**Background**
Small plants that pack cement, fertiliser or feed still stack 50 kg bags by hand. It is heavy, slow work, and few people stay in it. They need a high-level gripper palletizer: a machine that takes filled bags one at a time and stacks them on a pallet from above. Their halls are low and crowded.

**Goals**
- Handle bags of up to 50 kg, filled size up to 850 x 350 x 150 mm.
- Stack at least 500 bags an hour, two shifts a day.
- Lay bags lengthwise or crosswise anywhere on the pallet.
- Take pallets of 1,000 to 1,200 mm a side and 150 mm high. A full pallet weighs up to 1,500 kg, with up to 1,500 mm of bags on it.

**Constraints**
- Bags arrive from behind, lying flat, 600 to 750 mm above the floor.
- Fork trucks set down empty pallets on the left and fetch full ones on the right.
- Floor space is 7.0 x 7.0 m and free height 3.6 m. The floor is flat and no pit may be dug.
- Mass is at most 3,400 kg.
- Supply is 380 V three-phase, 13 kW, and compressed air at 0.6 MPa.
- The air is full of abrasive dust.
- Emergency stops follow IEC 60204-1. The site provides the fence and light curtains.
- A person must be able to work safely where the pallet stands, even with the drives removed.
- We expect to build 40 machines a year, at a works cost of no more than 45,000 euros each.

The designer's answer:

**What the numbers ask for**

500 bags an hour leaves 7.2 s a bag, and a full pallet of about 30 heavy bags comes round every 3.6 minutes. One gripper can do that, so I need no layer-forming plates. The heavy load case is the pallet: 1,500 kg, and off centre if a 1,000 mm pallet is pushed against a fixed guide.

**The pallet moves up, not the gripper down**

A gripper that reaches down 1,650 mm needs a mast of that length. Above a carriage at 3.1 m it would rise to about 4.7 m, and the hall gives 3.6 m. So the gripper stays at one height and the pallet rises to it, then sinks layer by layer.

A single-stage ram under the pallet fails too: the lift frame must sink to 595 mm, and a 1,650 mm stroke doesn't fit below that without a pit. I hang the frame on chains at four posts instead.

Bags climb a belt at the rear. At 20° its run would be 3,975 mm and the machine over 7.0 m deep. At 26° the run is 2,966 mm, with a rough-top belt for grip. The side conveyors hold one pallet each, because a second place on one side would already pass 7 m.

**A tower of one tube size**

Six posts with their top and bottom beams are 150 x 150 x 5 tube in S235, sawn, drilled and welded. Some 37 m goes into it; an 8 mm wall would add 445 kg and take my 3,000 kg estimate past 3,400. The bridge drive's peak force of 2.6 kN, shared by six posts with stiff joints, sways the top about 0.4 mm.

Welding pulls such a frame out of true, so the guide rails lie on welded pads that are milled afterwards. The left pads have a shoulder; the right rail is set parallel by running the bridge along it.

**Lifting 1,500 kg on chains**

Frame and pallet weigh 1,670 kg x 9.81 = 16.4 kN. A 5.5 kW brake motor at 65:1 gives 24 kN at 0.2 m/s. At 0.3 m/s I'd need 16.4 x 0.3 / 0.88 = 5.6 kW, hence a 7.5 kW motor, and the machine would pass 13 kW.

- Two 20B chains run from motor to lift shaft. Either holds the load alone: 95 kN breaking load / 16.4 = 5.8.
- The shaft's 50 mm stub sees 16.4 kN x 86.4 mm = 1,417 N m, or 58 MPa in torsion. Chain pull between its bearings adds up to about 1,300 N m of bending, or 106 MPa. It is 42CrMo4, welded into a plain tube. Its fatigue life at the keyways has still to be worked out; if it is short, the stub must be thicker.
- With an off-centre pallet the front lift beam, 60 x 120 x 4, carries (4.2 kN x 1,048 − 2.1 kN x 697.5) / 40,100 mm³ = 73 MPa.
- Acetal wheels on eccentric studs guide the frame along the posts.

For work underneath, an M16 bolt goes through a disc on the shaft into a fixed plate. The pallet is taken off first, so the bolt holds only the frame: 1.7 kN x 86.4 / 70 = 2.1 kN, or 13 MPa in the thread.

**Rollers that let the lift through**

Four crossbars sink between five rollers at 375 mm pitch. The outer bars reach from 450 to 570 mm off centre, so a 1,000 mm pallet lies 50 mm on each. The roller chains dip between the rollers to leave the bars room.

If a leaving pallet rests on one roller for a moment, its 40 mm S355 axle sees 14.7 kN x 800/1,400 x 73 mm / 6,283 mm³ = 98 MPa at the weld. It reverses as the axle turns, so the weld's fatigue life must be calculated before release; if it is short, the axle must be thicker. Rolling resistance of 5% asks for 33 N m; the gearmotors give 107 and 165.

**Three servo axes overhead**

- **Bridge:** with carriage, gripper and bag it is about 250 kg. A 1.5 kW servo at 10:1 gives 890 N, so 3.6 m/s² up to 1.5 m/s. Two belts on one cross shaft keep its ends, 2,050 mm apart, in step.
- **Carriage:** about 140 kg on a 1 kW servo with 610 N, 4.4 m/s². One 999 mm rack covers the stroke. The two bridge tubes sag about 0.8 mm under it.
- **Swivel:** a 0.75 kW servo, 10:1 and a 5:1 gear pair give 108 N m. Gripper and bag have about 7 kg m², so 300°/s takes 0.35 s. One crossed-roller bearing takes weight and tilt, and its hollow hub passes the hoses.

Both linear axes run on size 25 rails with wipers. An overrun of the bridge brings ½ x 250 x 1.5² = 281 J to two shock absorbers of 250 J; the carriage brings 158 J to one. Drives still pushing at their peak over the 40 mm stroke make that 385 and 230 J. The last is too near its limit on an estimated mass: that servo's torque must be capped, or the absorber enlarged.

**Tines and a table that mesh**

Flat clamps would squeeze a loose bag, so two rows of seven bent tines reach under it. The pickup table lifts the bag 18 mm above them, and they swing in between its rollers.

Each 14 mm tine carries 35 N. At its tip that is 35 x 170 / 269 = 22 MPa at the weld. A 10 mm rod would see 61 MPa, too much for a small weld over millions of cycles.

Cost decides the drives here: jaws and table need only end positions, so they get air cylinders, not servos. A 63 mm cylinder gives at least 1,680 N x 55 mm = 92 N m at both ends of the swing. Half a bag at the tips and the carriage's normal acceleration ask for 37 + 39 = 76. With the bridge accelerating too it can be 37 + 50 = 87, too near 92 before friction and pressure loss: a larger cylinder is needed, and isn't in the model yet.

**Making forty a year**

Forty machines pay for no moulds or castings. Frames are sawn tube, plates and guards are laser-cut and bent, and most shafts are bright bar. The guards' cut edges would be sharp to the hand, so they are deburred and rounded before painting. Turning and milling are kept for parts such as hubs, gears, wheels, clamps and seats. Motors, bearings, chains, rails, cylinders and switchgear are catalogue parts. The pillow blocks, the side rollers' bearings, the lift's wheel bearings and the swivel's bearing are sealed against dust.

**Cables and stopping**

The carriage's cables leave the cabinet's roof and pass through one cable chain to the bridge and a second to the carriage. Ground cables leave its floor. Four stop buttons act on a safety relay: the drives brake at once, the gantry within 0.15 s and 110 mm when it holds no bag, and power drops 0.5 s later.

**Assembly and service**

The tower comes first, then lift shaft and hoist, centre conveyor, lift frame and chains. Table, bridge, carriage and the bench-built gripper follow, then cabinet, incline and side conveyors. Slots and jack bolts tension the hoist chains and the incline belt; threaded rods level each lift corner.

**Check against the brief**

- Bags: met in size; the jaws' hold on 50 kg stays open. The jaws leave 386 mm in width and, while the bag is still on the table, 165 in height; the table takes 960 in length.
- 500 an hour: to be tested. I estimate 5 s a bag and 20 s a pallet change, about 600 an hour.
- Two shifts and dust: to be tested.
- Bag placing: met for bags at least 300 mm wide. The carriage reaches 450 mm each way, the bridge 460 forward, and half a full-size bag adds 175, against 600. Narrower bags fall short of a 1,200 mm pallet's edge, one of 250 mm by 25: does the buyer pack any, and would that gap do?
- Pallets and 1,500 kg: met, save that the lift shaft's keyways and the centre rollers' welds are to be calculated and the side rollers' bearings tested. Full pallets 1,200 mm long put 77% of their load on the first outfeed roller, and those 1,000 long rest on it alone for a moment. A 20 mm axle would then see 8.4 kN x 23 mm / 785 mm³ = 246 MPa, above S235's yield. So the side rollers have 25 mm axles, which see 8.4 kN x 26.3 mm / 1,534 mm³ = 144 MPa, and double-row bearings 3205, which carry about 14 kN at rest. Left free, such an axle would slope by 8.4 kN x 26.3 mm x 1,347 mm / (2 x 210,000 N/mm² x 19,175 mm⁴) = 0.037, or 2.1°, at its bearings. They allow far less, so they hold it straighter and take part of its bending on top of the 8.4 kN: that needs a sum, then a test with a full pallet 1,000 mm long, and stiffer axles if the bearings can't take it. All twelve rollers are alike, so there is one kind to make and to keep as a spare.
- Stack: met, 1,680 mm of bags against 1,500, set by the tines, which swing open over bags already laid.
- Bag entry: met, 666 mm. Pallets enter left and leave right: met.
- Space: met, 6.3 x 6.1 m and 3.3 m high, with no pit.
- Mass: about 3,000 kg, to be weighed.
- Supply: to be tested. Rated motor powers of 12.05 kW and 0.5 for control make 12.55 kW. Losses come on top, but the lift needs only 3.7 of its 5.5 kW. Air is 0.6 MPa.
- Emergency stop: category 1, to be tested.
- Work under the lift: met, with the pallet off, the gripper empty and the locking bolt in.
- Cost: not costed; parts and hours must be priced against the 45,000 euros. Air cylinders, catalogue parts and tool-free processes serve it.

Weak spots, of which the emergency stop and the inverters' temperature stay open:

- The jaws have no width setting, so a wider bag needs another gripper.
- An emergency stop can push a jaw harder than its cylinder holds; check valves trap the air, which needs a test with a full bag. It must include a mains failure, when the bridge's brake alone slows it by 9 N m x 10 / 0.051 m / 250 kg = 7.1 m/s². The carriage's brake gives 6.7, and both together 9.7. That asks for 37 + 39 x 9.7 / 4.4 = 123 N m, so the larger cylinder must cover it or the brakes be softer. In an emergency stop with a bag held, bridge and carriage together must brake at no more than 4.4 x (92 − 37) / 39 = 6.2 m/s², so the controller sets 4.4 for each, which leaves no margin and stretches the stop to 0.34 s and 260 mm.
- The top guards have plain 5.5 mm holes over 1,600 mm, and a few will need reaming.
- There are many screw lengths.
- The inverters' temperature behind the filter fans is to be measured.

design.py (build123d, millimetres) builds the pieces and their assembly, and ends with product, the parts list, where each made piece names the folder of its shop programs. Its other words: bodies: what moves as one, the first standing still; joins: how the copies of a body hold; joints: a tree, each at 0 in the pose drawn; stops: copies that meet at the end of a range; loops: pins that close a linkage; couples: gears, screws, belts and cables; cables: drawn only; order: each copy with the way it comes from, and how far; show: about six seconds of the product at work; stands: false if it is held, hung or bolted down; mounted: what a wall, door or bench holds; carries: the load of its use; yearly: how many are made in a year; spec: the ratings, loads, sizes and flows of such a product; drives: what moves each axis; tools: tool points with their payload. Part 1 of 6:

FILE: design.py
"""High-level gripper palletizer for bags of up to 50 kg.

A gantry in the top of a welded tower carries a swivelling tine gripper. Bags climb an incline at the rear and a roller
table lifts them to the tines. The pallet rolls in from the left, rises on the lift frame, sinks layer by layer and leaves to the right.
"""

import math
from collections import defaultdict
from contextlib import contextmanager

from build123d import *


# ---------------------------------------------------------------- sizes

# Stock sections: width, height, wall
TOWER_TUBE, DECK_TUBE, RUNNER_TUBE = (150, 150, 5), (75, 150, 4), (60, 120, 5)
BRIDGE_TUBE, LIFT_TUBE, CROSSBAR_TUBE, OUTER_TUBE, TUBE_80 = (100, 60, 4), (60, 120, 4), (60, 100, 4), (120, 80, 4), (40, 80, 4)
LEG_TUBE, SLOPE_TUBE, TUBE_60, TUBE_50, TUBE_40, TUBE_25 = (120, 60, 3), (50, 100, 3), (60, 60, 5), (50, 50, 3), (40, 40, 3), (25, 25, 3)
STAND_TUBE = (40, 40, 5)
CLEAR = {3: 3.4, 5: 5.5, 6: 6.6, 8: 9, 10: 11, 12: 13.5, 16: 17.5, 20: 22}  # ISO 273 medium
PITCH = {3: 0.5, 5: 0.8, 6: 1, 8: 1.25, 10: 1.5, 12: 1.75, 16: 2, 20: 2.5}
KEYS = {20: (6, 6, 3.5), 25: (8, 7, 4), 40: (12, 8, 5), 50: (14, 9, 5.5), 60: (18, 11, 7)}  # DIN 6885: width, height, depth in the shaft
VENT, CABLE_HOLE, PLATE, HUB_PLAY, BOSS_D, SMALL_BOSS, FOOT_SLOT = 6, 25, 12, 0.02, 22, (18, 20), 6
NUT_PILOT = 6.4  # the hole that a self-clinching nut M5 is pressed into
LEAD_IN, SWITCH_GAP, BOX_HOLE = 1, 2.5, 32  # the chamfer on a shaft's end; from a limit switch to its flag; the cable's hole behind a stop box

# Tower
POST = TOWER_TUBE[0]
POST_X, FRONT_Y, MID_Y, REAR_Y = 1025, -975, 975, 1775
INSIDE, OUTSIDE, BAY = POST_X - POST / 2, POST_X + POST / 2, MID_Y - POST / 2
HEIGHT = 2900
POST_TOP, BEAM_Z, TIE_Z = HEIGHT - POST, HEIGHT - POST / 2, 125
TIE_TOP, PICKUP_BAY, PICKUP_BAY_Y = TIE_Z + POST / 2, REAR_Y - MID_Y - POST, (MID_Y + REAR_Y) / 2
FOOT, FOOT_T, ANCHORS, ANCHOR_HOLE = 240, 15, 196, 18  # four M16 floor anchors, which the site supplies
CAP, CAP_T = 144, 4
SIDE_BEAM_Y, SIDE_BEAM = (FRONT_Y + REAR_Y) / 2, REAR_Y - FRONT_Y + POST - 2 * CAP_T
DECK_TOP, RUNNER_X, DECK_PLATE = 1820, 330, (200, 780)
DECK_YS = (MID_Y + DECK_TUBE[0] / 2, REAR_Y - DECK_TUBE[0] / 2)
STOP_BOX_Z, STOP_BOX_SCREWS, GROMMET_Z = 1530, [(-32, -34), (32, 34)], 32.5
GUARD_T, TOP_GUARD_Z, TOP_GUARD_SCREW_Z, TOP_GUARD_SCREWS = 2, (2545, 2792), 2776, range(-800, 801, 400)
POST_GUARD_Y, POST_GUARD_Z, POST_GUARD_T = (695, 960), 360, 3
POST_GUARD_SCREWS = [(935, z) for z in range(440, 2500, 500)]
HANGER_LENGTH, AIR_STAND, AIR_STAND_TOP, AIR_ARM_Z, JUNCTION_Z = 330, (650, 1015), 1040, 680, 2220
SENSOR_SCREWS, BOX_SCREWS = (-18, 18), (-70, 70)
HANGER_ARM, HANGER_TOP, SENSOR_PLATE_T = 100, 2850, 5
HANGER_Y = REAR_Y + POST / 2 + HANGER_ARM + TUBE_40[1] / 2
BAG_EYE_X, BAG_EYE_Z = -375, 2170  # 55 above the table's rollers and 50 before the bag stop
DUCT, DUCT_PITCH, DUCT_SCREWS, DUCT_Z = (40, 40, 2), 40, (-900, -300, 300, 900), DECK_TOP - DECK_TUBE[1]
DUCT_SLOT = 14  # the length of the fixing slots in the duct's base, in which it also grows with warmth

# Bearing units: bore, centre height, length, hole distance, width, bolt, foot, housing radius, ring outside, ring width, set screw
UCP205 = (25, 36.5, 140, 105, 38, 10, 15, 34, 34, 36, 6)
UCPH205 = (25, 80, *UCP205[2:])
UCP208 = (40, 49.2, 184, 137, 54, 12, 18, 48, 53, 49, 8)
UCPH208 = (40, 100, *UCP208[2:])
UCP210 = (50, 57.2, 206, 159, 60, 16, 21, 55, 63, 52, 8)

# Roller chains, ISO 606: pitch, roller, inner width, outer width, plate height, teeth of the sprockets
CHAIN_20B, CHAIN_10B = (31.75, 19.05, 19.6, 41, 26, 17), (15.875, 10.16, 9.65, 19, 14.6, 15)
LIFT_R, DRIVE_R = (c[0] / 2 / math.sin(math.pi / c[5]) for c in (CHAIN_20B, CHAIN_10B))

# Lift
LIFT_Z, LIFT_LOW, LIFT_STROKE = 1180, 595, 1650
LIFT_X, LIFT_Y, LIFT_CAP_T, CHEEK_X, CHEEK_T = 855, 830, 6, 933, 15
WHEEL_D, WHEEL_W, WHEEL_PLAY, WHEEL_RISE, WHEEL_DROP = 120, 36, 0.1, 118, 150
WHEEL_X, WHEEL_Y = INSIDE - WHEEL_D / 2 - WHEEL_PLAY, BAY - WHEEL_D / 2 - WHEEL_PLAY
WHEEL_SPACER, WHEEL_BEARING, WHEEL_SHOULDER = 45, (20, 47, 20.6), 8  # double-row ball bearing 3204
WHEEL_THROW, CIRCLIP = 2, (49.5, 1.85, 1.75, 41)  # eccentricity of the stud; DIN 472 47: groove, its width, thickness, bore
OUTER_BAR_X = 510  # a pallet of 1,000 bears 50 on each outer crossbar
LIFT_BUFFER = (50, 55, 10)  # diameter, height, stud
BUFFER_X, LIFT_HIGH = (LIFT_X + CHEEK_X) / 2, LIFT_LOW + LIFT_STROKE
LIFT_OVERRUN, TOP_BUFFER, TOP_STOP_T, TOP_RIB_X, TOP_RIB_H = 45, (922, 825), 20, 960, 160  # the brake stops the lift within 30
TOP_STOP_Z = LIFT_HIGH + LIFT_OVERRUN + LIFT_BUFFER[1]
LOOP_X, LINK_X, LOOP_Y = 1048, 1002, 49.5 * CHAIN_20B[0] / 2
RISER, SHIM_T, LIFT_BEARING_X, OUTBOARD_X, HANGER_XS, HEAD_SLOT, FOOT_HANGER_SLOT = 50, 3, 985, 1270, (968, 1082), 24, 10
SHAFT_Z, BEARING_ARM_END = TIE_TOP + RISER + SHIM_T + UCP210[1], OUTBOARD_X + 35
LIFT_CENTRES = 73.5 * CHAIN_20B[0]
HEAD_Z, AXLE_D, SLEEVE = SHAFT_Z + LIFT_CENTRES, 30, HANGER_XS[1] - HANGER_XS[0] - PLATE
AXLE_SEAT, AXLE_THREAD, AXLE_WASHER = SLEEVE + 2 * PLATE - 5, 40, (21, 44, 8)
# Each lift chain ends in two clamps on a pair of threaded rods. The upper one levels its corner, the lower one takes up the chain, by 64 or two links
CLAMP, CLAMP_ZS, CLAMP_TOOTH, CLAMP_TEETH, CLAMP_COVER = (86, 35, 55), (42, 184), (18, 12.2), [(0, s * CHAIN_20B[0] / 2) for s in (-1, 1)], (56, 6)
SHELF_Z, SHELF_T, SHELF_X, SHELF_FLAG, BRACKET_H, ANCHOR_ROD = -25, 15, 45, 35, 60, 260
CHAIN_BACK = CHAIN_20B[4] / 2 + 0.2  # from the middle of a run to its clamps' faces
ANCHOR_RODS = [(x, -CHAIN_BACK) for x in (-32, 32)]
HOIST_X, HOIST_CENTRES, HOIST_PLATE_T, HOIST_PILOT, HOIST_BOLTS = 1140, 26.5 * CHAIN_20B[0], 15, 250, 212
HOIST_Z = SHAFT_Z + math.sqrt(HOIST_CENTRES**2 - (PICKUP_BAY_Y - LOOP_Y) ** 2)
HOIST_SLOPE = math.degrees(math.atan2(HOIST_Z - SHAFT_Z, PICKUP_BAY_Y - LOOP_Y))
HOIST_ROWS, HOIST_RING, HOIST_TAKE_UP, HOIST_JACK = (0, 46), (350, 6), (-5, 30), 195  # two chains, either of which holds the load
HOIST_FACE = OUTSIDE - HOIST_PLATE_T - HOIST_RING[1]
HOIST_SKIRT_X, HOIST_GUARD_W, HOIST_GUARD_END, HOOD_Z, HOOD_SCREWS = 1106, 120, HOIST_CENTRES + 205, (-108, 135), [(20, 85), (70, 40)]
HOIST_GUARD_X, HOIST_GUARD_SCREWS, LIFT_HUB, HOIST_HUB, LIFT_KEY, HOIST_KEY = 1231, (300, 620), 50, 85, 63, 100
LIFT_PIPE, LIFT_PIPE_X, LIFT_SEAT, HOIST_SEAT, STUB_DEPTH = (60.3, 5), 920, LOOP_X + 15, HOIST_X + 32, 80  # a tube with a stub welded into each end
LOCK_X, LOCK_DISC, LOCK_HUB, LOCK_HOLES, LOCK_PLATE_T, LOCK_PARK_Z, LOCK_SEAT, LOCK_PLAY = 1118, (190, 15), (90, 50), (140, 8), 15, 130, 1140, 0.2
LIFT_SWITCHES = [(LOOP_Y - LIFT_R + CHAIN_BACK + SHELF_FLAG, z + SHELF_Z + 5) for z in (LIFT_LOW, LIFT_HIGH + SHELF_T)]  # a shelf trips them 5 above the bottom buffers and 5 past the stroke's top

# Pallet rollers
ROLLER_D, ROLLER_WALL, ROLLER_Z = 88.9, 2.9, 565.5
ROLLER_BORE = ROLLER_D - 2 * ROLLER_WALL
CENTRE_PITCH, CENTRE_ROLLER, STAND_Y, STAND_CHAIN_Y, DISC_T, SHAFT_PAD_T = 375, 1260, 700, 645, 6, 15
CENTRE_XS = [k * CENTRE_PITCH for k in range(-2, 3)]
GAP_XS = [x + CENTRE_PITCH / 2 for x in CENTRE_XS[:-1]]
STAND_TOP, STAND_RAIL, IDLER_Z, RETURN_Z, SMALL_FOOT_T = ROLLER_Z - UCPH208[1] - SHAFT_PAD_T, 1700, 240, 100, 10
SENSOR_POST_X, SENSOR_POST_Z, PALLET_EYE_X, PALLET_EYE_Z, SMALL_FOOT_HOLES = 640, (130, 730), 615, 705, (-47, 47)
MOTOR_H, MOTOR_BOLTS, MOTOR_SEAT, MOTOR_BRAKE = 80, [(x, y) for x in (-68, 68) for y in (35, 115)], 36, 60
STAND_EARTH, SIDE_EARTH, INCLINE_EARTH, IDLER_SLOT = (-130, 75), (0, 178), (0, 560), 16
SIDE_PITCH, FIRST_ROLLER_X, RAIL_END = 22 * CHAIN_10B[0], 1270, 95
SIDE_XS = [FIRST_ROLLER_X + k * SIDE_PITCH for k in range(6)]
SIDE_X, SIDE_RAIL = (SIDE_XS[0] + SIDE_XS[-1]) / 2, 5 * SIDE_PITCH + 2 * RAIL_END
RAIL_Y, RAIL_Z, RAIL_FLANGE, RAIL_T = 700, (470, 638), 45, 4
SPACER_PIPE, ROLLER_FLOAT, ROLLER_PLUG = (32, 3), 0.5, 25  # a roller floats on its axle by this much each way
BACK_WALL, RELIEF = (26, 40), (45, 0.5)  # behind each bearing a funnel leads the axle in, and a relief clears the inner ring
ROW_YS, ROLLER_END, ROLLER_TUBE_Y, DEAD_AXLE, BALL_BEARING = (-648, -672), 684, (-630, 680), 25, (25, 52, 20.6)  # 3205; a short pallet rests on one roller for a moment
LEG_Y, INNER_LEG_X, LEG_TIE, TAB_T, TAB_YS = 716, {-1: 1545, 1: 1390}, (80, 60, 3), 15, (-290, 0)
WORM_H, WORM_CENTRES, WORM_BOLTS, BEARING_BLOCK = 108, 110, [(x, y) for x in (-95, 95) for y in (20, 140)], 40
DRIVE_CENTRES, DRIVE_Z = 27 * CHAIN_10B[0], TAB_T + LEG_TIE[1] + PLATE + WORM_H
OUTER_LEG_X = SIDE_XS[-1] - math.sqrt(DRIVE_CENTRES**2 - (ROLLER_Z - DRIVE_Z) ** 2)
SIDE_MOTOR_Y, SIDE_BEARING_Y, LINE_SHAFT_Y, SMALL_KEY = -210, -600, (-683, -264), 32
LINE_SEATS = (LINE_SHAFT_Y[0] + 22, LINE_SHAFT_Y[1] - 22)
CROSS_MEMBER_XS = (SIDE_XS[0] + SIDE_PITCH / 2, SIDE_X, SIDE_XS[-1] + 72)
END_EYE = (OUTER_LEG_X, 492)
COVER_Y, COVER_TOP, COVER_SCREW_Y, COVER_LEAD_IN, DROP_X, DROP_Z = -750, 125, 728, (100, 30), 2740, 100
GUIDE_Y, GUIDE_Z, GUIDE_W, GUIDE_T = -600, 690, 36, 8  # its face centres a pallet of 1,200 under the gantry, 25 inboard of the covers
GUIDE_KNEE, GUIDE_FLARE, GUIDE_LEAD, GUIDE_RISE = -790, 15, 270, 45
GUIDE_POSTS, GUIDE_POST_T, POST_SCREWS, PHOTOCELL_X, PHOTOCELL_Y, PHOTOCELL_Z, SENSOR_BRACKET_T = (-740, 0, 740), 6, (-15, 15), 143, -690, 657, 3
COVER_SCREWS, BRACKET_SCREWS = [x + u for x in GUIDE_POSTS for u in POST_SCREWS], [PHOTOCELL_X + u for u in POST_SCREWS]
FORK_GUIDE, FORK_GUIDE_Z, FORK_GUIDE_SLOPE = 330, 150, 10

# Gantry. Size 25 profile rail: 23 wide, M6 screws, blocks 40 high with holes 35 x 35, M6 x 8 deep
RAIL_PITCH = 120  # every second hole of the 60 grid
RAIL_SEAT, GUIDE_H, BLOCK_SCREWS, PAD_T = 13, 40, [(x, y) for x in (-17.5, 17.5) for y in (-17.5, 17.5)], 10
RAIL_W, BLOCK_THREAD, PAD_W, PAD_STOCK, SADDLE_CUT, SADDLE_SEAT = 23, 8, 40, 14, 3, 220  # pads and saddles are milled true after welding
BRIDGE_Y, BRIDGE_RANGE, CAR_X, CAR_REACH = -430, (-30, 1760), -20, 450
Y_RAIL, Y_RAIL_Y, X_RAIL, X_RAIL_Y, Y_BLOCKS, X_BLOCKS = 2520, 435, 1400, 190, 270, 150
Y_PAD = Y_RAIL / 2  # a Y rail lies on two pads, end to end
SADDLE_Z, SADDLE_X, SADDLE_Y = HEIGHT + PAD_T + GUIDE_H, (880, 1130), 320
BRIDGE_Z, BRIDGE_TUBE_Y, BRIDGE_END = SADDLE_Z + PLATE, 180, 1083
BRIDGE_TOP, BRIDGE_FACE = BRIDGE_Z + BRIDGE_TUBE[1], BRIDGE_TUBE_Y + BRIDGE_TUBE[0] / 2
# Past its working range an axis runs free by OVERRUN, then trips its limit switch and meets a shock absorber
OVERRUN, ABSORBER, ABSORBER_Z, ABSORBER_NUT = 12, (33, 40, 152), 56, (41, 6.5)  # thread, stroke, length
STOP_BACK, STOP_W, STOP_T, STOP_FOOT_T, STOP_EAR = 135, 80, 15, 10, 92
PULLEY_R, PULLEY_D, BELT_W, BELT_T, BELT_X, SERVO_BELT_X = 40 * 8 / 2 / math.pi, 100.5, 30, 2.2, 905, -868  # HTD 8M, 40 teeth; BELT_T is the belt's back
TENSIONER_T, Y_SHAFT_Z, Y_BEARING_X, Y_IDLER_Y, Y_SERVO_Z, PULLEY_HUB = 15, 2827, 792, -800, 2547, 35
Y_SHAFT_Y = REAR_Y - POST / 2 - SHAFT_PAD_T - UCP208[1]
Y_PIPE, Y_PIPE_X, Y_SEATS, Y_KEY, TENSIONER_SCREWS = (48.3, 4), 740, (-SERVO_BELT_X - 8, BELT_X + 8), 40, (105, 165)
Y_BRACKET_X, Y_BRACKET_T, Y_SERVO_SCREWS = -835, 8, 88
Y_BRACKET_SCREWS = [(x, Y_SERVO_Z + z) for x in (-1050, -1000) for z in (-100, 100)]
BELT_BLOCK, BELT_BLOCK_SCREWS, BELT_PLATE_SCREWS = (65, 100, 70), (-22, 22), [(x, y) for x in (-23, 23) for y in (-36, 36)]
BELT_TOOTH, BELT_TEETH = (5.5, 37.5, 3.6), [(0, 8 * k - 44) for k in range(12)]  # the groove for one tooth: width, length, depth
BELT_GROOVE, CHAIN_GROOVE = (BELT_W + 1, BELT_T + 0.4), (CHAIN_20B[3] + 0.4, CHAIN_20B[4] + 0.4)
CAR_Z, CAR_T, CAR_PLATE = BRIDGE_TOP + PAD_T + GUIDE_H, 15, (-350, 230, 225)
RACK_MODULE, RACK_TEETH, RACK_PINION, RACK_SIZE, RACK_BACK, RACK_SCREWS = 3, 106, 32, 30, -160, [125 * k - 437.5 for k in range(8)]
RACK_PINION_AT = (-290, RACK_BACK + RACK_SIZE - RACK_MODULE + RACK_MODULE * RACK_PINION / 2)
RACK_X = CAR_X + RACK_PINION_AT[0] + 2 * math.pi * RACK_MODULE
SEAT_PLAY, HOSE_WAY = 0.04, 126
SERVO_LENGTHS = {"Carriage": 165, "Swivel": 110}
REDUCER_PILOT, REDUCER_SCREWS = 80, [(x, y) for x in (-35, 35) for y in (-35, 35)]
VALVE_AT, VALVE_SCREWS, MAST_X, MAST_T = (0, -150), (-68, 68), -205, 5
CAR_MAST_SCREWS, BRIDGE_MAST_Y, BRIDGE_MAST_SCREWS = [(0, -190), (0, -165)], -20, [(-1085, -15), (-1085, 15)]
TRACK_W, TRACK_H, TRACK_PITCH, TRACK_SCREWS, TRAY_T, TRAY_W = 90, 50, 46, (-20, 20), 3, 104
X_TRACK, X_TRACK_AT = (95, 245, 615, 500, 500), (360, -BRIDGE_FACE - TRAY_W / 2, 2994)  # bend radius, rise, reach, lap, fixed run
Y_TRACK, Y_TRACK_AT = (210, 420, 220, 100, 1770), (-1300, -640, 2740)
HORN_T, BELT_PLATE_T, TRAY_ARM_T = 10, 10, 8
X_TRAY, Y_TRAY, TRAY_ARM_YS = (-870, 870), (-700, 1250), (-560, 260, 1080)

# Swivel
MODULE, GEAR_TEETH, PINION_TEETH, GEAR_W, GEAR_BOSS, BACKLASH = 2, 110, 22, 20, 5, 0.15
PINION_X = -MODULE * (GEAR_TEETH + PINION_TEETH) / 2
RING, RING_RECESS, RING_CIRCLES, RING_SCREWS, RING_SEAT = (80, 165, 22), 3, (97, 148), 10, 16.6  # crossed-roller bearing RU124: ten holes for M5 in each ring, counterbored 9.5
OUTER_SCREWS_AT, RING_COUNTERBORE = 180 / RING_SCREWS, 9.5
RING_Z = CAR_Z + RING_RECESS - RING[2]
GEAR_Z = RING_Z - GEAR_BOSS - GEAR_W
HUB_D, HUB_BORE, FLANGE_D, FLANGE_T, FLANGE_CIRCLE, FLANGE_SCREWS, DOWEL = 115, 60, 150, 20, 125, 6, 8
DOWEL_HOLES, PINION_HUB = (DOWEL - 0.02, DOWEL + 0.02), (36, 15)  # pressed into the hub, a sliding fit in the gripper

# Gripper
JAW_X, JAW_Z, JAW_OPEN, JAW_SWING, JAW_BEARING_Y, JAW_SHAFT = 180, 2750, 50, 60, 200, 460
FINGER_PITCH, FINGER_D, FINGER_X, FINGER_DROP, FINGER_TIP, FINGER_BEND, FINGER_TOP = 90, 14, 20, 260, -150, 28, -44
FINGER_CHAMFER = 1
FINGER_YS = [k * FINGER_PITCH for k in range(-3, 4)]
BAR, BAR_TOP, ARM_Y, ARM_T, LEVER, SIDE_PLATE_SCREWS = (40, 580, 20), -50, 135, 15, 65, (-225, -45, 45, 225)
GRIP_T, GRIP_BEAM, GRIP_BEAM_X, CROSS_PLATE_W, MOUNT_W = 15, 40, 265, 50, 170
CROSS_Z = JAW_Z + UCP205[1]
MOUNT_Z = CROSS_Z + GRIP_T + GRIP_BEAM
HUB_H = GEAR_Z - MOUNT_Z - GRIP_T
CROSS_SCREWS, MOUNT_SCREWS, CLEVIS_SCREWS, CLEVIS_H, PIN = (-14, 14), (-60, 60), (-27, 27), 30, 16
TAIL_PIN = Vector(-GRIP_BEAM_X + GRIP_BEAM / 2 + CLEVIS_H, ARM_Y, MOUNT_Z - GRIP_BEAM / 2)
ROD_PIN, OPEN_PIN = (Vector(JAW_X + LEVER * math.sin(lean), ARM_Y, JAW_Z + LEVER * math.cos(lean)) for lean in map(math.radians, (JAW_SWING / 2 - JAW_OPEN, -JAW_SWING / 2)))
JAW_STROKE, JAW_SHORT = LEVER, (OPEN_PIN - TAIL_PIN).length - 0.02  # the cylinder's cushioned ends are the jaw's stops; its fork is screwed out to set them
JAW_CAPS = (32, 119 + JAW_STROKE)
JAW_PORTS, JAW_REEDS = [x + 17 for x in JAW_CAPS], (94, 94 + JAW_STROKE)

# Pickup table and bag stop
PICK_Y, TABLE_Z, TABLE_STROKE, TABLE_X, TABLE_Y, TABLE_T, COMB_T = 1330, 1950, 400, 255, 340, 8, 6
PICK_ROLLER_Z, PICK_ROLLER_D, CORD_D, CORD_X = 2090, 50, 5, 8
MOTOR_ROLLER_END = TABLE_X + 16  # its ends are threaded M12 x 1, and its lead leaves through the left one
PICK_YS = [(k + 0.5) * FINGER_PITCH for k in range(-4, 4)]
GUIDE_ROD, GUIDE_ROD_Y, BUSH_SCREWS = (30, 640), 220, [(x, y) for x in (-21, 21) for y in (-21, 21)]
CRADLE_Z, CRADLE_T, CRADLE_W, CRADLE_SCREW_Z, CRADLE_SCREWS = 1514, 6, 160, 1760, (-45, 45)
RAM_SCREWS, RAM_NECK, RAM_VALVE_Z = [(x, y) for x in (-36, 36) for y in (-36, 36)], 46, 1610  # ISO 15552, 80 bore
BAG_STOP_X, BAG_STOP_Z, BAG_STOP_T, STOP_FRAME_X, STOP_FRAME_Z, STOP_FRAME_T, STOP_CLAMP = 250, (1935, 2385), 4, 350, (1740, 2125), 10, (305, 2090)

# Incline: s runs down the slope from the head drum, n square to the belt
SLOPE, HEAD_DRUM, INCLINE, DRUM_D, DRUM_WALL, DRUM_W, INCLINE_BELT = 26, (1790, 2035), 3300, 150, 4, 530, (500, 3)
SLOPE_X, SLOPE_END, BED_T, BED_LENGTH = 305, 85, 2, 1599
# The flattener's roller trails on two arms and presses with its weight. It rests 150 above the belt on two jack bolts, and a bag lifts it by up to 125
FLATTENER, FLATTENER_ARM, FLATTENER_LEAN, FLATTENER_SWING, FLATTENER_X, FLATTENER_JACK = (2050, 550), 350, 45, 25, 262, 100
FLATTENER_AXLE, FLATTENER_BEARING = 20, (47, 14)
TAIL_GUARD, TAIL_GUARD_SCREWS, TAIL_STOP, STOP_PLATE_T = 3190, (3280, 3490), (2750, 60), 6
TAKE_UP, TAKE_UP_BOLTS, TAIL_END, JACK_AT = 40, (105, 170), 235, (-115, -29)  # from the tail drum
SLOPE_TOP = -UCP205[1] - PLATE
SLOPE_BOTTOM, JACK_RISE = SLOPE_TOP - SLOPE_TUBE[1], JACK_AT[1] - SLOPE_TOP
PROP_BOLT_XS = [s * SLOPE_X + x for s in (-1, 1) for x in SMALL_FOOT_HOLES]
SLOPE_LEG_YS, SLOPE_TIE_ZS, INCLINE_CHAIN_X = (3130, 4560), (320, 1130), 372
DRUM_SEAT = INCLINE_CHAIN_X - 10
INCLINE_MOTOR_N = SLOPE_BOTTOM - PLATE - MOTOR_H
INCLINE_MOTOR_S = math.sqrt(DRIVE_CENTRES**2 - INCLINE_MOTOR_N**2)
INCLINE_GUARD_X, INCLINE_GUARD_SCREWS = 395, (125, 225)
INCLINE_STANDOFF = INCLINE_GUARD_X - SLOPE_X - SLOPE_TUBE[0] / 2

# Cabinet: its door faces -x
CABINET, CABINET_T, CABINET_LIP, CABINET_PLATE_T, DOOR_D, DOOR_GAP = (400, 600, 1790), 2, 25, 3, 32, 2
CABINET_AT = (-OUTSIDE, PICKUP_BAY_Y, TIE_TOP)
CABINET_BOLTS, BEARER_X = [(x, y) for x in (75, 320) for y in (-240, 240)], 320
PANEL, PANEL_STANDOFF, PANEL_YS, PANEL_ZS = (540, 1640), 25, (-245, 0, 245), (100, 1690)
PANEL_SCREWS = [(y, z) for y in PANEL_YS for z in PANEL_ZS]
ENTRY_X, ENTRY, ENTRY_SCREWS = 210, (60, 220), (-128, 128)
HINGE_ZS, HINGE_XS, HINGE_SCREWS, HINGE_OUT, LOCK_AT, PANEL_PC_Z, ISOLATOR_AT = (300, 1490), (23, -13), (-25, 25), 8, (-245, 900), 1300, (-215, 1600)
PANEL_PC_SCREWS, ISOLATOR_SCREWS, FAN_ZS, FAN_SCREWS = [(y, z) for y in (-135, 135) for z in (-100, 100)], (-32, 32), (300, 1600), [(y, z) for y in (-117, 117) for z in (-117, 117)]
FAN, FAN_CUTOUT, FAN_DEPTH = 255, 224, 95
DOOR_GEAR = [("Touch panel", (0, PANEL_PC_Z), PANEL_PC_SCREWS), ("Isolator", ISOLATOR_AT, [(x, 0) for x in ISOLATOR_SCREWS]), *[("Filter fan", (0, z), FAN_SCREWS) for z in FAN_ZS]]
DOOR_STOP = (215, PANEL_PC_Z)  # the stop button beside the touch panel
DOOR_NUTS = [(y - u, z + v) for _, (y, z), spots in [*DOOR_GEAR, ("Stop box", DOOR_STOP, STOP_BOX_SCREWS)] for u, v in spots]
DOOR_EARTH, SHELL_EARTH, TOWER_EARTH = (220, 760), (120, 130), (150, 0)
# Switchgear on the mounting plate: width, height, depth, and where each stands (y, z)
SWITCHGEAR = {
    "Breaker row": ((270, 90, 75), [(-80, 1570)]), "Power supply": ((70, 125, 125), [(150, 1570)]),
    "PLC": ((210, 100, 85), [(-130, 1340)]), "Safety relay": ((45, 100, 115), [(40, 1340)]), "Contactor": ((55, 90, 100), [(120, 1340), (195, 1340)]),
    "Servo drive": ((75, 180, 180), [(-150, 1060), (-50, 1060), (50, 1060)]), "Braking resistor": ((60, 260, 40), [(190, 740)]),
    "Lift inverter": ((140, 260, 170), [(-150, 740)]), "Conveyor inverter": ((72, 140, 130), [(y, 430) for y in (-170, -70, 30, 130)]),
    "Terminal strip": ((420, 50, 50), [(0, 220)]),
}

UP, DOWN, LEFT, RIGHT, FRONT, BACK = (0, 0, 1), (0, 0, -1), (-1, 0, 0), (1, 0, 0), (0, -1, 0), (0, 1, 0)
SIDES, CUT = (-1, 1), Mode.SUBTRACT


# ---------------------------------------------------------------- sketches and features

def prism(sketch, axis, a, b, mode=Mode.ADD):
    """Extrudes a sketch from a to b along an axis. Its coordinates are (y, z) for X, (x, z) for Y and (x, y) for Z."""
    a, b = sorted((a, b))
    plane = {"X": Plane.YZ.offset(a), "Y": Plane.XZ.offset(-b), "Z": Plane.XY.offset(a)}[axis]
    extrude(plane * sketch, b - a, dir=plane.z_dir, mode=mode)


def face(edges, *openings):
    return Sketch([Face(Wire(edges), [Wire(opening) for opening in openings])])


def pattern(sketch, spots):
    """Copies of a sketch that don't touch each other."""
    return Sketch([(spot if isinstance(spot, Location) else Pos(*spot)) * sketch.face() for spot in spots])


def circles(d, spots=((0, 0),)):
    with BuildSketch(mode=Mode.PRIVATE) as sketch:
        Circle(d / 2)
    return pattern(sketch.sketch, spots)


def oblong(w, h, r=0, spots=((0, 0),)):
    with BuildSketch(mode=Mode.PRIVATE) as sketch:
        RectangleRounded(w, h, r) if r else Rectangle(w, h)
    return pattern(sketch.sketch, spots)


def slots(d, travel, spots, angle=0):
    with BuildSketch(mode=Mode.PRIVATE) as sketch:
        SlotCenterToCenter(travel, d, rotation=angle)
    return pattern(sketch.sketch, spots)


def hexagon(across):
    with BuildSketch(mode=Mode.PRIVATE) as sketch:
        RegularPolygon(across / 2, 6, major_radius=False)
    return sketch.sketch


def outline(*corners):
    """A polygon; a corner's third number is its radius."""
    points, ends = [Vector(*c[:2]) for c in corners], []
    for k, corner in enumerate(corners):
        p, r = points[k], corner[2] if len(corner) > 2 else 0
        u, v = (points[k - 1] - p).normalized(), (points[(k + 1) % len(points)] - p).normalized()
        half = math.acos(max(-1, min(1, u.dot(v)))) / 2
        ends.append((p + u * (r / math.tan(half)), p + (u + v).normalized() * (r / math.sin(half) - r), p + v * (r / math.tan(half))) if r else (p,))
    arcs = [Edge.make_three_point_arc(*here) for here in ends if len(here) > 1]
    return face(arcs + [Edge.make_line(here[-1], there[0]) for here, there in zip(ends, ends[1:] + ends[:1]) if (there[0] - here[-1]).length > 1e-6])


def folded(t, r, *points):
    """The section of a sheet of thickness t, bent with the inside radius r. The sheet lies left of the points."""
    points = [Vector(*p) for p in points]
    ways = [(b - a).normalized() for a, b in zip(points, points[1:])]
    near, far = [], []
    for p, u, v in zip(points, ways[:1] + ways, ways + ways[-1:]):
        turn, q = u.cross(v).Z, p + Vector(-u.Y - v.Y, u.X + v.X) * (t / (1 + u.dot(v)))
        radii = (0, 0) if abs(turn) < 1e-6 else (r + t, r) if turn > 0 else (r, r + t)
        near.append((p.X, p.Y, radii[0]))
        far.append((q.X, q.Y, radii[1]))
    return outline(*near, *far[::-1])


def tube(section, axis, a, b=None):
    """A hollow section from a to b, or of the length a about the origin."""
    w, h, wall = section
    with BuildSketch(mode=Mode.PRIVATE) as sketch:
        RectangleRounded(w, h, 2 * wall)
        RectangleRounded(w - 2 * wall, h - 2 * wall, wall, mode=CUT)
    prism(sketch.sketch, axis, *((-a / 2, a / 2) if b is None else (a, b)))


def rod(d, axis, a, b, spots=((0, 0),)):
    prism(circles(d, spots), axis, a, b)


def chamfered_rod(d, axis, a, b):
    """A piece's first feature: bright bar with a lead-in at each end."""
    rod(d, axis, a, b)
    chamfer(edges().filter_by(GeomType.CIRCLE), LEAD_IN)


def holes(d, axis, a, b, spots=((0, 0),)):
    prism(circles(d, spots), axis, a, b, CUT)


def wall_holes(d, section, axis, side, spots=((0, 0),)):
    """Holes through one wall of a tube; section: its size along that axis, and its wall."""
    holes(d, axis, side * (section[0] / 2 - section[-1] - 1), side * section[0] / 2, spots)


def block(x0, x1, y0, y1, z0, z1, mode=Mode.ADD):
    with Locations(((x0 + x1) / 2, (y0 + y1) / 2, (z0 + z1) / 2)):
        Box(abs(x1 - x0), abs(y1 - y0), abs(z1 - z0), mode=mode)


def turned(*profile):
    """Revolves a profile of (diameter, z) about Z."""
    revolve(Plane.XZ * outline(*[(d / 2, z) for d, z in profile]), Axis.Z)


def square(size):
    return [(x * size / 2, y * size / 2) for x in SIDES for y in SIDES]


def ring_of(circle, count, start=0):
    return [(circle / 2 * math.cos(a), circle / 2 * math.sin(a)) for a in (math.radians(start + 360 * k / count) for k in range(count))]


def rail_holes(length):
    if length == Y_RAIL:
        return [(s * Y_PAD / 2 + x, y) for s in SIDES for x, y in rail_holes(Y_PAD)]
    count = int((length - 40) // RAIL_PITCH)
    return [((k - count / 2) * RAIL_PITCH, 0) for k in range(count + 1)]


def keyway_floor(d):
    """The distance of a hub's keyway from its axis."""
    _, h, depth = KEYS[d]
    return d / 2 - depth + h + 0.3


def keyed_bore(d):
    """A bore with its keyway toward +x."""
    with BuildSketch(mode=Mode.PRIVATE) as sketch:
        Circle((d + HUB_PLAY) / 2)
        Rectangle(keyway_floor(d), KEYS[d][0] + 2 * HUB_PLAY, align=(Align.MIN, Align.CENTER))
    return sketch.sketch


def keyways(d, length, seats):
    """Round-ended keyways in the top of a shaft along X."""
    w, _, depth = KEYS[d]
    prism(slots(w, length - w, [(x, 0) for x in seats]), "Z", d / 2 - depth, d / 2, CUT)


def involute(module, teeth):
    """A spur gear of 20 degrees, with a tooth on +x."""
    pitch = module * teeth / 2
    base, tip, root = pitch * math.cos(math.radians(20)), pitch + module, pitch - 1.25 * module
    roll = lambda r: math.tan(math.acos(base / r)) - math.acos(base / r)
    half = lambda r: (math.pi * module / 2 - BACKLASH) / (2 * pitch) + roll(pitch) - roll(max(r, base))
    polar = lambda r, a: (r * math.cos(a), r * math.sin(a))
    low, step = max(base, root), 2 * math.pi / teeth
    with BuildSketch(mode=Mode.PRIVATE) as sketch:
        with BuildLine(mode=Mode.PRIVATE) as tooth:
            for s in SIDES:
                ThreePointArc(*[polar(r, s * half(r)) for r in (low, pitch - module / 4, tip)])
                if low > root:
                    Line(polar(root, s * half(root)), polar(low, s * half(root)))
            ThreePointArc(polar(tip, -half(tip)), (tip, 0), polar(tip, half(tip)))
            ThreePointArc(*[polar(root, a) for a in (half(root), step / 2, step - half(root))])
        add(Face(Wire([e.rotate(Axis.Z, 360 * k / teeth) for k in range(teeth) for e in tooth.edges()])))
    return sketch.sketch


def runs(wheels, r, offset=0):
    """The straight runs of a closed chain. A wheel is (u, v, 1 if it lies inside the loop, else -1), in anticlockwise order."""
    found = []
    for a, b in zip(wheels, wheels[1:] + wheels[:1]):
        p, q, ra, rb = Vector(*a[:2]), Vector(*b[:2]), a[2] * r + offset, b[2] * r + offset
        angle = math.atan2((q - p).Y, (q - p).X) + math.asin((ra - rb) / (q - p).length)
        side = Vector(math.sin(angle), -math.cos(angle))
        found.append((p + side * ra, q + side * rb))
    return found


def band(wheels, r, thickness):
    """The side view of a belt or chain whose middle line has the radius r at each wheel."""
    def edge(offset):
        straights = runs(wheels, r, offset)
        return [e for (a, b), (c, _) in zip(straights, straights[1:] + straights[:1]) for e in (Edge.make_line(a, b), Edge.make_tangent_arc(b, b - a, c))]
    return face(edge(thickness / 2), edge(-thickness / 2))


def two_wheels(centres):
    return [(0, 0, 1), (centres, 0, 1)]


# ---------------------------------------------------------------- tower

def make_foot_plate():
    with BuildPart() as part:
        prism(oblong(FOOT, FOOT, 8), "Z", 0, FOOT_T)
        holes(ANCHOR_HOLE, "Z", 0, FOOT_T, square(ANCHORS))
    return part.part


def make_front_post():
    with BuildPart() as part:
        tube(TOWER_TUBE, "Z", FOOT_T, POST_TOP)
        wall_holes(5, TOWER_TUBE, "Y", -1, [(x, STOP_BOX_Z + z) for x, z in STOP_BOX_SCREWS])
        wall_holes(BOX_HOLE, TOWER_TUBE, "Y", -1, [(0, STOP_BOX_Z)])  # wider than the plastic box's own hole
        wall_holes(CABLE_HOLE, TOWER_TUBE, "Y", 1, [(0, GROMMET_Z)])
    return part.part


def middle_post(side):
    with BuildPart() as part:
        tube(TOWER_TUBE, "Z", FOOT_T, POST_TOP)
        wall_holes(5, TOWER_TUBE, "X", side, [(y - MID_Y, z) for y, z in POST_GUARD_SCREWS])
    return part.part


def make_left_middle_post():
    return middle_post(-1)


def make_right_middle_post():
    return middle_post(1)


def make_left_rear_post():
    with BuildPart() as part:
        tube(TOWER_TUBE, "Z", FOOT_T, POST_TOP)
        wall_holes(SMALL_BOSS[0], TOWER_TUBE, "Y", -1, [(x + POST_X, z) for x, z in Y_BRACKET_SCREWS])
        wall_holes(5, TOWER_TUBE, "Y", -1, [(40, JUNCTION_Z + z) for z in BOX_SCREWS])
    return part.part


def make_right_rear_post():
    with BuildPart() as part:
        tube(TOWER_TUBE, "Z", FOOT_T, POST_TOP)
        wall_holes(VENT, TOWER_TUBE, "Y", 1, [(0, TIE_Z)])
    return part.part


def top_side_beam(side):
    with BuildPart() as part:
        tube(TOWER_TUBE, "Y", SIDE_BEAM)
        wall_holes(5, TOWER_TUBE, "X", side, [(y - SIDE_BEAM_Y, TOP_GUARD_SCREW_Z - BEAM_Z) for y in TOP_GUARD_SCREWS])
        wall_holes(SMALL_BOSS[0], TOWER_TUBE, "X", -side, [(Y_IDLER_Y + y - SIDE_BEAM_Y, Y_SHAFT_Z - BEAM_Z) for y in TENSIONER_SCREWS])
    return part.part


def make_left_top_beam():
    return top_side_beam(-1)


def make_right_top_beam():
    return top_side_beam(1)


def make_beam_cap():
    with BuildPart() as part:
        prism(oblong(CAP, CAP, 8), "Y", 0, CAP_T)
    return part.part


def make_cross_beam():
    with BuildPart() as part:
        tube(TOWER_TUBE, "X", 2 * INSIDE)
        wall_holes(VENT, TOWER_TUBE, "Y", 1)
    return part.part


def vented_tie(length):
    with BuildPart() as part:
        tube(TOWER_TUBE, "Y", length)
        wall_holes(VENT, TOWER_TUBE, "Z", -1)
    return part.part


def make_side_tie():
    return vented_tie(2 * BAY)


def make_rear_side_tie():
    return vented_tie(PICKUP_BAY)


def make_bearing_arm():
    """Carries the lift shaft's third bearing, outside the hoist chain."""
    return vented_tie(BEARING_ARM_END - OUTSIDE)


def make_cabinet_tie():
    with BuildPart() as part:
        tube(TOWER_TUBE, "Y", PICKUP_BAY)
        wall_holes(SMALL_BOSS[0], TOWER_TUBE, "Z", 1, [(0, y) for _, y in CABINET_BOLTS[:2]])
        wall_holes(5, TOWER_TUBE, "X", -1, [TOWER_EARTH])
    return part.part


def make_cabinet_bearer():
    with BuildPart() as part:
        tube(TUBE_60, "Y", PICKUP_BAY)
        wall_holes(SMALL_BOSS[0], TUBE_60, "Z", 1, [(0, y) for _, y in CABINET_BOLTS[:2]])
    return part.part


def make_small_boss():
    """Gives a tube an M10 thread."""
    d, length = SMALL_BOSS
    with BuildPart() as part:
        rod(d, "Z", -length, 0)
        holes(10, "Z", -length, 0)
    return part.part


def make_deck_beam():
    with BuildPart() as part:
        tube(DECK_TUBE, "X", 2 * INSIDE)
        wall_holes(BOSS_D, DECK_TUBE[1:], "Z", 1, [(x, 0) for x in PROP_BOLT_XS])
        wall_holes(5, DECK_TUBE[1:], "Z", -1, [(x, 0) for x in DUCT_SCREWS])
    return part.part


def make_weld_boss():
    """Gives a tube an M12 thread."""
    with BuildPart() as part:
        rod(BOSS_D, "Z", -TUBE_50[1], 0)
        holes(12, "Z", -34, 0)
    return part.part


def make_deck_runner():
    with BuildPart() as part:
        tube(RUNNER_TUBE, "Y", PICKUP_BAY)
        wall_holes(SMALL_BOSS[0], RUNNER_TUBE, "X", -1, [(PICK_Y - PICKUP_BAY_Y + y, 0) for y in CRADLE_SCREWS])
    return part.part


def make_deck_plate():
    """Spans the deck beams and holds the table's guide bushings."""
    with BuildPart() as part:
        prism(oblong(*DECK_PLATE, 10, [(0, PICKUP_BAY_Y - PICK_Y)]), "Z", 0, PLATE)
        holes(45.5, "Z", 0, PLATE, [(0, y) for y in (-GUIDE_ROD_Y, 0, GUIDE_ROD_Y)])
        holes(6, "Z", 0, PLATE, [(x, y + s * GUIDE_ROD_Y) for x, y in BUSH_SCREWS for s in SIDES])
    return part.part


def make_stop_frame():
    (z0, z1), x, notch = STOP_FRAME_Z, STOP_FRAME_X, BAG_STOP_X + 10
    with BuildPart() as part:
        prism(outline((-x, z0, 6), (x, z0, 6), (x, z1, 12), (notch, z1, 12), (notch, BAG_STOP_Z[0] + 20, 12), (-notch, BAG_STOP_Z[0] + 20, 12), (-notch, z1, 12), (-x, z1, 12)), "Y", -STOP_FRAME_T, 0)
        holes(10, "Y", -STOP_FRAME_T, 0, [(s * STOP_CLAMP[0], STOP_CLAMP[1]) for s in SIDES])
    return part.part


def make_bag_stop():
    (z0, z1), (ear_x, ear_z) = BAG_STOP_Z, STOP_CLAMP
    half = [(BAG_STOP_X, z0, 10), (BAG_STOP_X, ear_z - 35, 5), (ear_x + 25, ear_z - 35, 8), (ear_x + 25, ear_z + 35, 8), (BAG_STOP_X, ear_z + 35, 5), (BAG_STOP_X, z1, 10)]
    with BuildPart() as part:
        prism(outline(*half, *[(-x, z, r) for x, z, r in half[::-1]]), "Y", -BAG_STOP_T, 0)
        prism(slots(CLEAR[10], 30, [(s * ear_x, ear_z) for s in SIDES], 90), "Y", -BAG_STOP_T, 0, CUT)
    return part.part


def make_hanger_arm():
    with BuildPart() as part:
        tube(TUBE_40, "Y", HANGER_ARM)
        wall_holes(VENT, TUBE_40, "Z", -1)
    return part.part


def make_sensor_hanger():
    """Its photocell looks down at the head of the belt, and holds the next bag there while the table is up."""
    with BuildPart() as part:
        tube(TUBE_40, "Z", -HANGER_LENGTH, 0)
        wall_holes(VENT, TUBE_40, "Y", 1, [(0, 10 - HANGER_LENGTH)])
    return part.part


def make_sensor_plate():
    with BuildPart() as part:
        prism(oblong(80, 46, 5), "Z", -SENSOR_PLATE_T, 0)
        holes(3, "Z", -SENSOR_PLATE_T, 0, [(x, 0) for x in SENSOR_SCREWS])
    return part.part


def make_bag_sensor_post():
    """Its photocell looks across the table at the bag's nose."""
    with BuildPart() as part:
        tube(TUBE_25, "Z", DECK_TOP, BAG_EYE_Z + 40)
        wall_holes(3, TUBE_25, "X", 1, [(0, BAG_EYE_Z + z) for z in SENSOR_SCREWS])
    return part.part


def make_air_stand():
    with BuildPart() as part:
        tube(STAND_TUBE, "Z", TIE_TOP, AIR_STAND_TOP)
        wall_holes(5, STAND_TUBE, "Y", 1, [(0, AIR_STAND_TOP - 90 + z) for z in BOX_SCREWS])
    return part.part


def make_air_stand_arm():
    with BuildPart() as part:
        tube(TUBE_40, "X", AIR_STAND[0] + TUBE_40[0] / 2, INSIDE)
        wall_holes(VENT, TUBE_40, "Z", -1, [(INSIDE - 100, 0)])
    return part.part


def make_top_guard():
    (z0, z1) = TOP_GUARD_Z
    with BuildPart() as part:
        prism(folded(GUARD_T, 2, (-20, z0), (GUARD_T, z0), (GUARD_T, z1)), "Y", 2 - BAY, BAY - 2)
        holes(CLEAR[5], "X", 0, GUARD_T, [(y, TOP_GUARD_SCREW_Z) for y in TOP_GUARD_SCREWS])
    return part.part


def make_post_guard():
    (y0, y1), z1 = POST_GUARD_Y, TOP_GUARD_Z[0] - 1
    with BuildPart() as part:
        prism(outline((y0, POST_GUARD_Z, 20), (y1, POST_GUARD_Z, 5), (y1, z1, 5), (y0, z1, 5)), "X", 0, POST_GUARD_T)
        holes(CLEAR[5], "X", 0, POST_GUARD_T, POST_GUARD_SCREWS)
        holes(12, "X", 0, POST_GUARD_T, LIFT_SWITCHES)  # M12 x 1
    return part.part


# ---------------------------------------------------------------- lift

def make_lift_beam():
    with BuildPart() as part:
        tube(LIFT_TUBE, "X", 2 * (LIFT_X - LIFT_CAP_T))
        wall_holes(VENT, LIFT_TUBE[1:], "Z", -1)
    return part.part


def lift_bar(section):
    with BuildPart() as part:
        tube(section, "Y", 2 * LIFT_Y - LIFT_TUBE[0])
        wall_holes(VENT, section[1:], "Z", -1)
    return part.part


def make_lift_crossbar():
    return lift_bar(CROSSBAR_TUBE)


def make_outer_crossbar():
    """It reaches further in than the others are wide, so that the shortest pallet lies on all four."""
    return lift_bar(OUTER_TUBE)


def make_lift_side():
    return lift_bar(TUBE_80)


def make_lift_beam_cap():
    with BuildPart() as part:
        prism(oblong(*LIFT_TUBE[:2], 8), "X", -LIFT_CAP_T / 2, LIFT_CAP_T / 2)
    return part.part


def make_outrigger():
    with BuildPart() as part:
        tube(TUBE_60, "X", CHEEK_X - LIFT_X)
        wall_holes(LIFT_BUFFER[2], TUBE_60, "Z", -1)
    return part.part


def make_wheel_lug():
    """Carries the wheel that runs on the post's inner face; the stud's setting is seen through the two holes beside it."""
    foot = -WHEEL_RISE - TUBE_60[1] + 8
    with BuildPart() as part:
        prism(outline((-50, foot, 5), (40, foot, 5), (40, 45, 40), (-50, 45, 48)), "Y", -CHEEK_T / 2, CHEEK_T / 2)
        holes(12, "Y", -CHEEK_T, CHEEK_T, [(0, WHEEL_THROW)])
        holes(CLEAR[10], "Y", -CHEEK_T, CHEEK_T, [(s * 22, 0) for s in SIDES])
    return part.part


def make_lift_cheek():
    """Carries the chain bracket, and the wheel that runs on the post's other face."""
    with BuildPart() as part:
        prism(outline((690, 0, 8), (690, -90, 15), (WHEEL_Y - 25, -WHEEL_DROP - 38, 25), (880, -WHEEL_DROP - 38, 25), (880, 0, 8)), "X", -CHEEK_T / 2, CHEEK_T / 2)
        holes(12, "X", -CHEEK_T, CHEEK_T, [(WHEEL_Y, WHEEL_THROW - WHEEL_DROP)])
    return part.part


def make_chain_bracket():
    x0 = CHEEK_X + CHEEK_T - LOOP_X
    with BuildPart() as part:
        prism(outline((x0, -BRACKET_H), (SHELF_X, -BRACKET_H, 20), (SHELF_X, 0), (x0, 0)), "Y", -PLATE / 2, PLATE / 2)
    return part.part


def make_anchor_shelf():
    """The chain's threaded rods stand in it; its rear lobe is the limit switches' flag."""
    x, notch, front, rear = SHELF_X, CHAIN_20B[3] / 2 + 1, -CHAIN_BACK - 20, SHELF_FLAG + 15
    with BuildPart() as part:
        prism(outline((-x, front, 6), (-notch, front, 3), (-notch, 1, 1.5), (notch, 1, 1.5), (notch, front, 3), (x, front, 6), (x, rear, 4), (-x, rear, 4)), "Z", 0, SHELF_T)
        holes(12, "Z", 0, SHELF_T, ANCHOR_RODS)
    return part.part


def make_chain_clamp():
    """Its two teeth stand between the last rollers of a chain's end."""
    w, depth, h = CLAMP
    with BuildPart() as part:
        block(-w / 2, w / 2, -depth, 0, -h / 2, h / 2)
        prism(oblong(CHAIN_GROOVE[0], 2 * CHAIN_GROOVE[1]), "Z", -h / 2, h / 2, CUT)
        prism(oblong(*CLAMP_TOOTH, 0, CLAMP_TEETH), "Y", -CHAIN_GROOVE[1], 0)
        holes(6, "Y", -18, 0, CLAMP_TEETH)
        holes(CLEAR[12], "Z", -h / 2, h / 2, ANCHOR_RODS)
    return part.part


def make_clamp_cover():
    """Shuts the chain in."""
    w, t = CLAMP_COVER
    with BuildPart() as part:
        prism(oblong(w, CLAMP[2], 4), "Y", 0, t)
        holes(CLEAR[6], "Y", 0, t, CLAMP_TEETH)
    return part.part

def wheel_blank():
    z0, z1, seat = -WHEEL_SHOULDER, WHEEL_W - WHEEL_SHOULDER, WHEEL_BEARING[1] - 0.1
    with BuildPart() as part:
        turned((40, z0), (WHEEL_D - 6, z0), (WHEEL_D, z0 + 3), (WHEEL_D, z1 - 3), (WHEEL_D - 6, z1), (seat + 3, z1), (seat, z1 - 1.5), (seat, 0), (40, 0))
    return part.part


def make_guide_wheel():
    """Its bearing is pressed against a shoulder and kept by a circlip."""
    with BuildPart() as part:
        add(wheel_blank())
        holes(CIRCLIP[0], "Z", WHEEL_BEARING[2], WHEEL_BEARING[2] + CIRCLIP[1])
    return part.part


def stud_blank():
    seat, end = WHEEL_BEARING[0] - 0.02, WHEEL_SPACER + WHEEL_BEARING[2] - 0.3
    with BuildPart() as part:
        turned((0, 0), (27, 0), (28, 0.5), (28, WHEEL_SPACER), (seat, WHEEL_SPACER), (seat, end - 0.5), (seat - 1, end), (0, end))
    return part.part


def make_wheel_stud():
    """An eccentric: a pin in its side turns it until the wheel meets the post, and then its screw is drawn tight."""
    with BuildPart() as part:
        add(stud_blank())
        holes(12.5, "Z", 0, 2 * WHEEL_SPACER, [(WHEEL_THROW, 0)])
        holes(6, "X", -14, -7, [(0, 15)])
    return part.part


def make_landing_plate():
    """The lift's bottom buffer lands on it."""
    with BuildPart() as part:
        prism(outline((INSIDE, 1010), (890, 1010, 10), (862, 940, 20), (862, 800, 15), (925, 800, 15), (925, 900, 10), (INSIDE, 912)), "Z", -CHEEK_T / 2, CHEEK_T / 2)
    return part.part


def make_top_stop():
    """Holds the buffer that ends the lift's rise, clear of the wheels and the chain's clamps."""
    with BuildPart() as part:
        prism(outline((1000, BAY), (1000, 780, 15), (890, 780, 20), (890, 855, 15), (TOP_RIB_X - 2, 855, 10), (TOP_RIB_X - 2, BAY)), "Z", -TOP_STOP_T / 2, TOP_STOP_T / 2)
        holes(LIFT_BUFFER[2], "Z", -TOP_STOP_T, TOP_STOP_T, [TOP_BUFFER])
    return part.part


def make_top_stop_rib():
    """Leads the top stop's load into the post's corner."""
    with BuildPart() as part:
        prism(outline((BAY, 0), (BAY, TOP_RIB_H), (BAY - 15, TOP_RIB_H, 8), (790, 15, 8), (790, 0)), "X", -CHEEK_T / 2, CHEEK_T / 2)
    return part.part


def hanger(height, slot, slot_angle):
    with BuildPart() as part:
        prism(outline((-85, -height), (85, -height), (36, 42, 28), (-36, 42, 28)), "X", -PLATE / 2, PLATE / 2)
        prism(slots(AXLE_D + 0.4, slot, [(0, 0)], slot_angle), "X", -PLATE, PLATE, CUT)
    return part.part


def make_head_hanger():
    """Its level slot tensions the chain under the top beam; the two at its ends take up more than two links."""
    return hanger(POST_TOP - HEAD_Z, HEAD_SLOT, 0)


def make_foot_hanger():
    """Its upright slot lets the axle in while the chain is slack."""
    return hanger(SHAFT_Z - TIE_TOP, FOOT_HANGER_SLOT, 90)


def make_sprocket_axle():
    """Its M20 nut draws the hangers against the sprocket's sleeve."""
    d, end = AXLE_D - 0.05, AXLE_SEAT + AXLE_THREAD
    with BuildPart() as part:
        turned((0, -8), (43, -8), (44, -7.5), (44, 0), (d, 0), (d, AXLE_SEAT - 1), (d - 2, AXLE_SEAT), (20, AXLE_SEAT), (20, end - 2), (16, end), (0, end))
    return part.part


def make_bearing_riser():
    with BuildPart() as part:
        prism(oblong(UCP210[4], RISER, 0, [(0, RISER / 2)]), "Y", -UCP210[2] / 2, UCP210[2] / 2)
        holes(UCP210[5], "Z", 0, RISER, [(0, s * UCP210[3] / 2) for s in SIDES])
    return part.part


def make_bearing_shim():
    """Brings the lift shaft's three bearings into line. A pack of thin shims is drawn as one."""
    with BuildPart() as part:
        prism(oblong(UCP210[4], UCP210[2], 3), "Z", 0, SHIM_T)
        holes(CLEAR[UCP210[5]], "Z", 0, SHIM_T, [(0, s * UCP210[3] / 2) for s in SIDES])
    return part.part


def stub(d, a, b, *keys):
    """keys: the length of each kind, and its seats."""
    with BuildPart() as part:
        chamfered_rod(d, "X", a - STUB_DEPTH, b)
        for length, seats in keys:
            keyways(d, length, seats)
    return part.part


def torque_tube(section, half):
    with BuildPart() as part:
        rod(section[0], "X", -half, half)
        holes(section[0] - 2 * section[1], "X", -half, half)
        holes(VENT, "Z", -section[0], 0)
    return part.part


def make_lift_tube():
    return torque_tube(LIFT_PIPE, LIFT_PIPE_X)


def make_lift_stub():
    return stub(UCP210[0], LIFT_PIPE_X, LOCK_SEAT + LIFT_KEY / 2 + 4.5, (LIFT_KEY, [LIFT_SEAT, LOCK_SEAT]))


def make_hoist_stub():
    return stub(UCP210[0], LIFT_PIPE_X, BEARING_ARM_END, (LIFT_KEY, [LIFT_SEAT]), (HOIST_KEY, [HOIST_SEAT]))


def lock_disc_blank():
    (d, t), (hub, length), bore = LOCK_DISC, LOCK_HUB, UCP210[0] + LOCK_PLAY
    with BuildPart() as part:
        turned((bore + 2, 0), (d - 2, 0), (d, 1), (d, t), (hub, t), (hub, length - 1), (hub - 2, length), (bore, length), (bore, 1))
    return part.part


def make_lock_disc():
    """Before anyone works under the lift, the parked bolt goes through one of its holes into the lock plate, and holds the shaft without brake or hoist chains."""
    with BuildPart() as part:
        add(lock_disc_blank())
        prism(keyed_bore(UCP210[0]), "Z", 0, LOCK_HUB[1], CUT)
        holes(CLEAR[16], "Z", 0, LOCK_DISC[1], ring_of(*LOCK_HOLES))
        holes(10, "Y", 0, LOCK_HUB[0] / 2, [(0, 36)])
    return part.part


def make_lock_plate():
    """Its lower hole parks the bolt."""
    z = SHAFT_Z - LOCK_HOLES[0] / 2
    with BuildPart() as part:
        prism(outline((-70, TIE_Z - 55, 8), (70, TIE_Z - 55, 8), (70, TIE_TOP, 20), (30, z + 30, 15), (-30, z + 30, 15), (-70, TIE_TOP, 20)), "X", -LOCK_PLATE_T, 0)
        holes(16, "X", -LOCK_PLATE_T, 0, [(0, z), (0, LOCK_PARK_Z)])
    return part.part


def make_hoist_plate():
    """The lift's gearmotor slides in its slots, pushed by a jack bolt, and takes up the hoist chains by two links."""
    back, on = HOIST_TAKE_UP
    middle = Vector((back + on) / 2, 0).rotate(Axis.Z, HOIST_SLOPE)
    with BuildPart() as part:
        prism(oblong(PICKUP_BAY, 400), "X", -HOIST_PLATE_T, 0)
        prism(slots(72, on - back, [middle], HOIST_SLOPE), "X", -HOIST_PLATE_T, 0, CUT)
        prism(slots(CLEAR[16], on - back, [middle + spot for spot in square(HOIST_BOLTS)], HOIST_SLOPE), "X", -HOIST_PLATE_T, 0, CUT)
    return part.part


def make_hoist_ring():
    """Lies on the gearmotor's 350 flange and keeps its spigot off the plate."""
    d, t = HOIST_RING
    with BuildPart() as part:
        rod(d, "X", 0, t)
        holes(HOIST_PILOT + 0.5, "X", 0, t)
        holes(CLEAR[16], "X", 0, t, square(HOIST_BOLTS))
    return part.part


def make_hoist_guard():
    """Its notch lets it slide off the lift shaft."""
    skirt, w, end, t = HOIST_SKIRT_X - HOIST_GUARD_X, HOIST_GUARD_W, HOIST_GUARD_END, GUARD_T
    with BuildPart() as part:
        prism(folded(t, 2, (w, skirt), (w, t), (-w, t), (-w, skirt)), "X", -20, end - 5)
        prism(folded(t, 2, (end, skirt), (end, t), (end - 20, t)), "Y", 5 - w, w - 5)
        prism(slots(60, 40, [(-20, 0)]), "Z", 0, t, CUT)
        holes(CLEAR[8], "Z", 0, t, [(x, 0) for x in HOIST_GUARD_SCREWS])
        holes(NUT_PILOT, "Z", 0, t, HOOD_SCREWS)
    return part.part
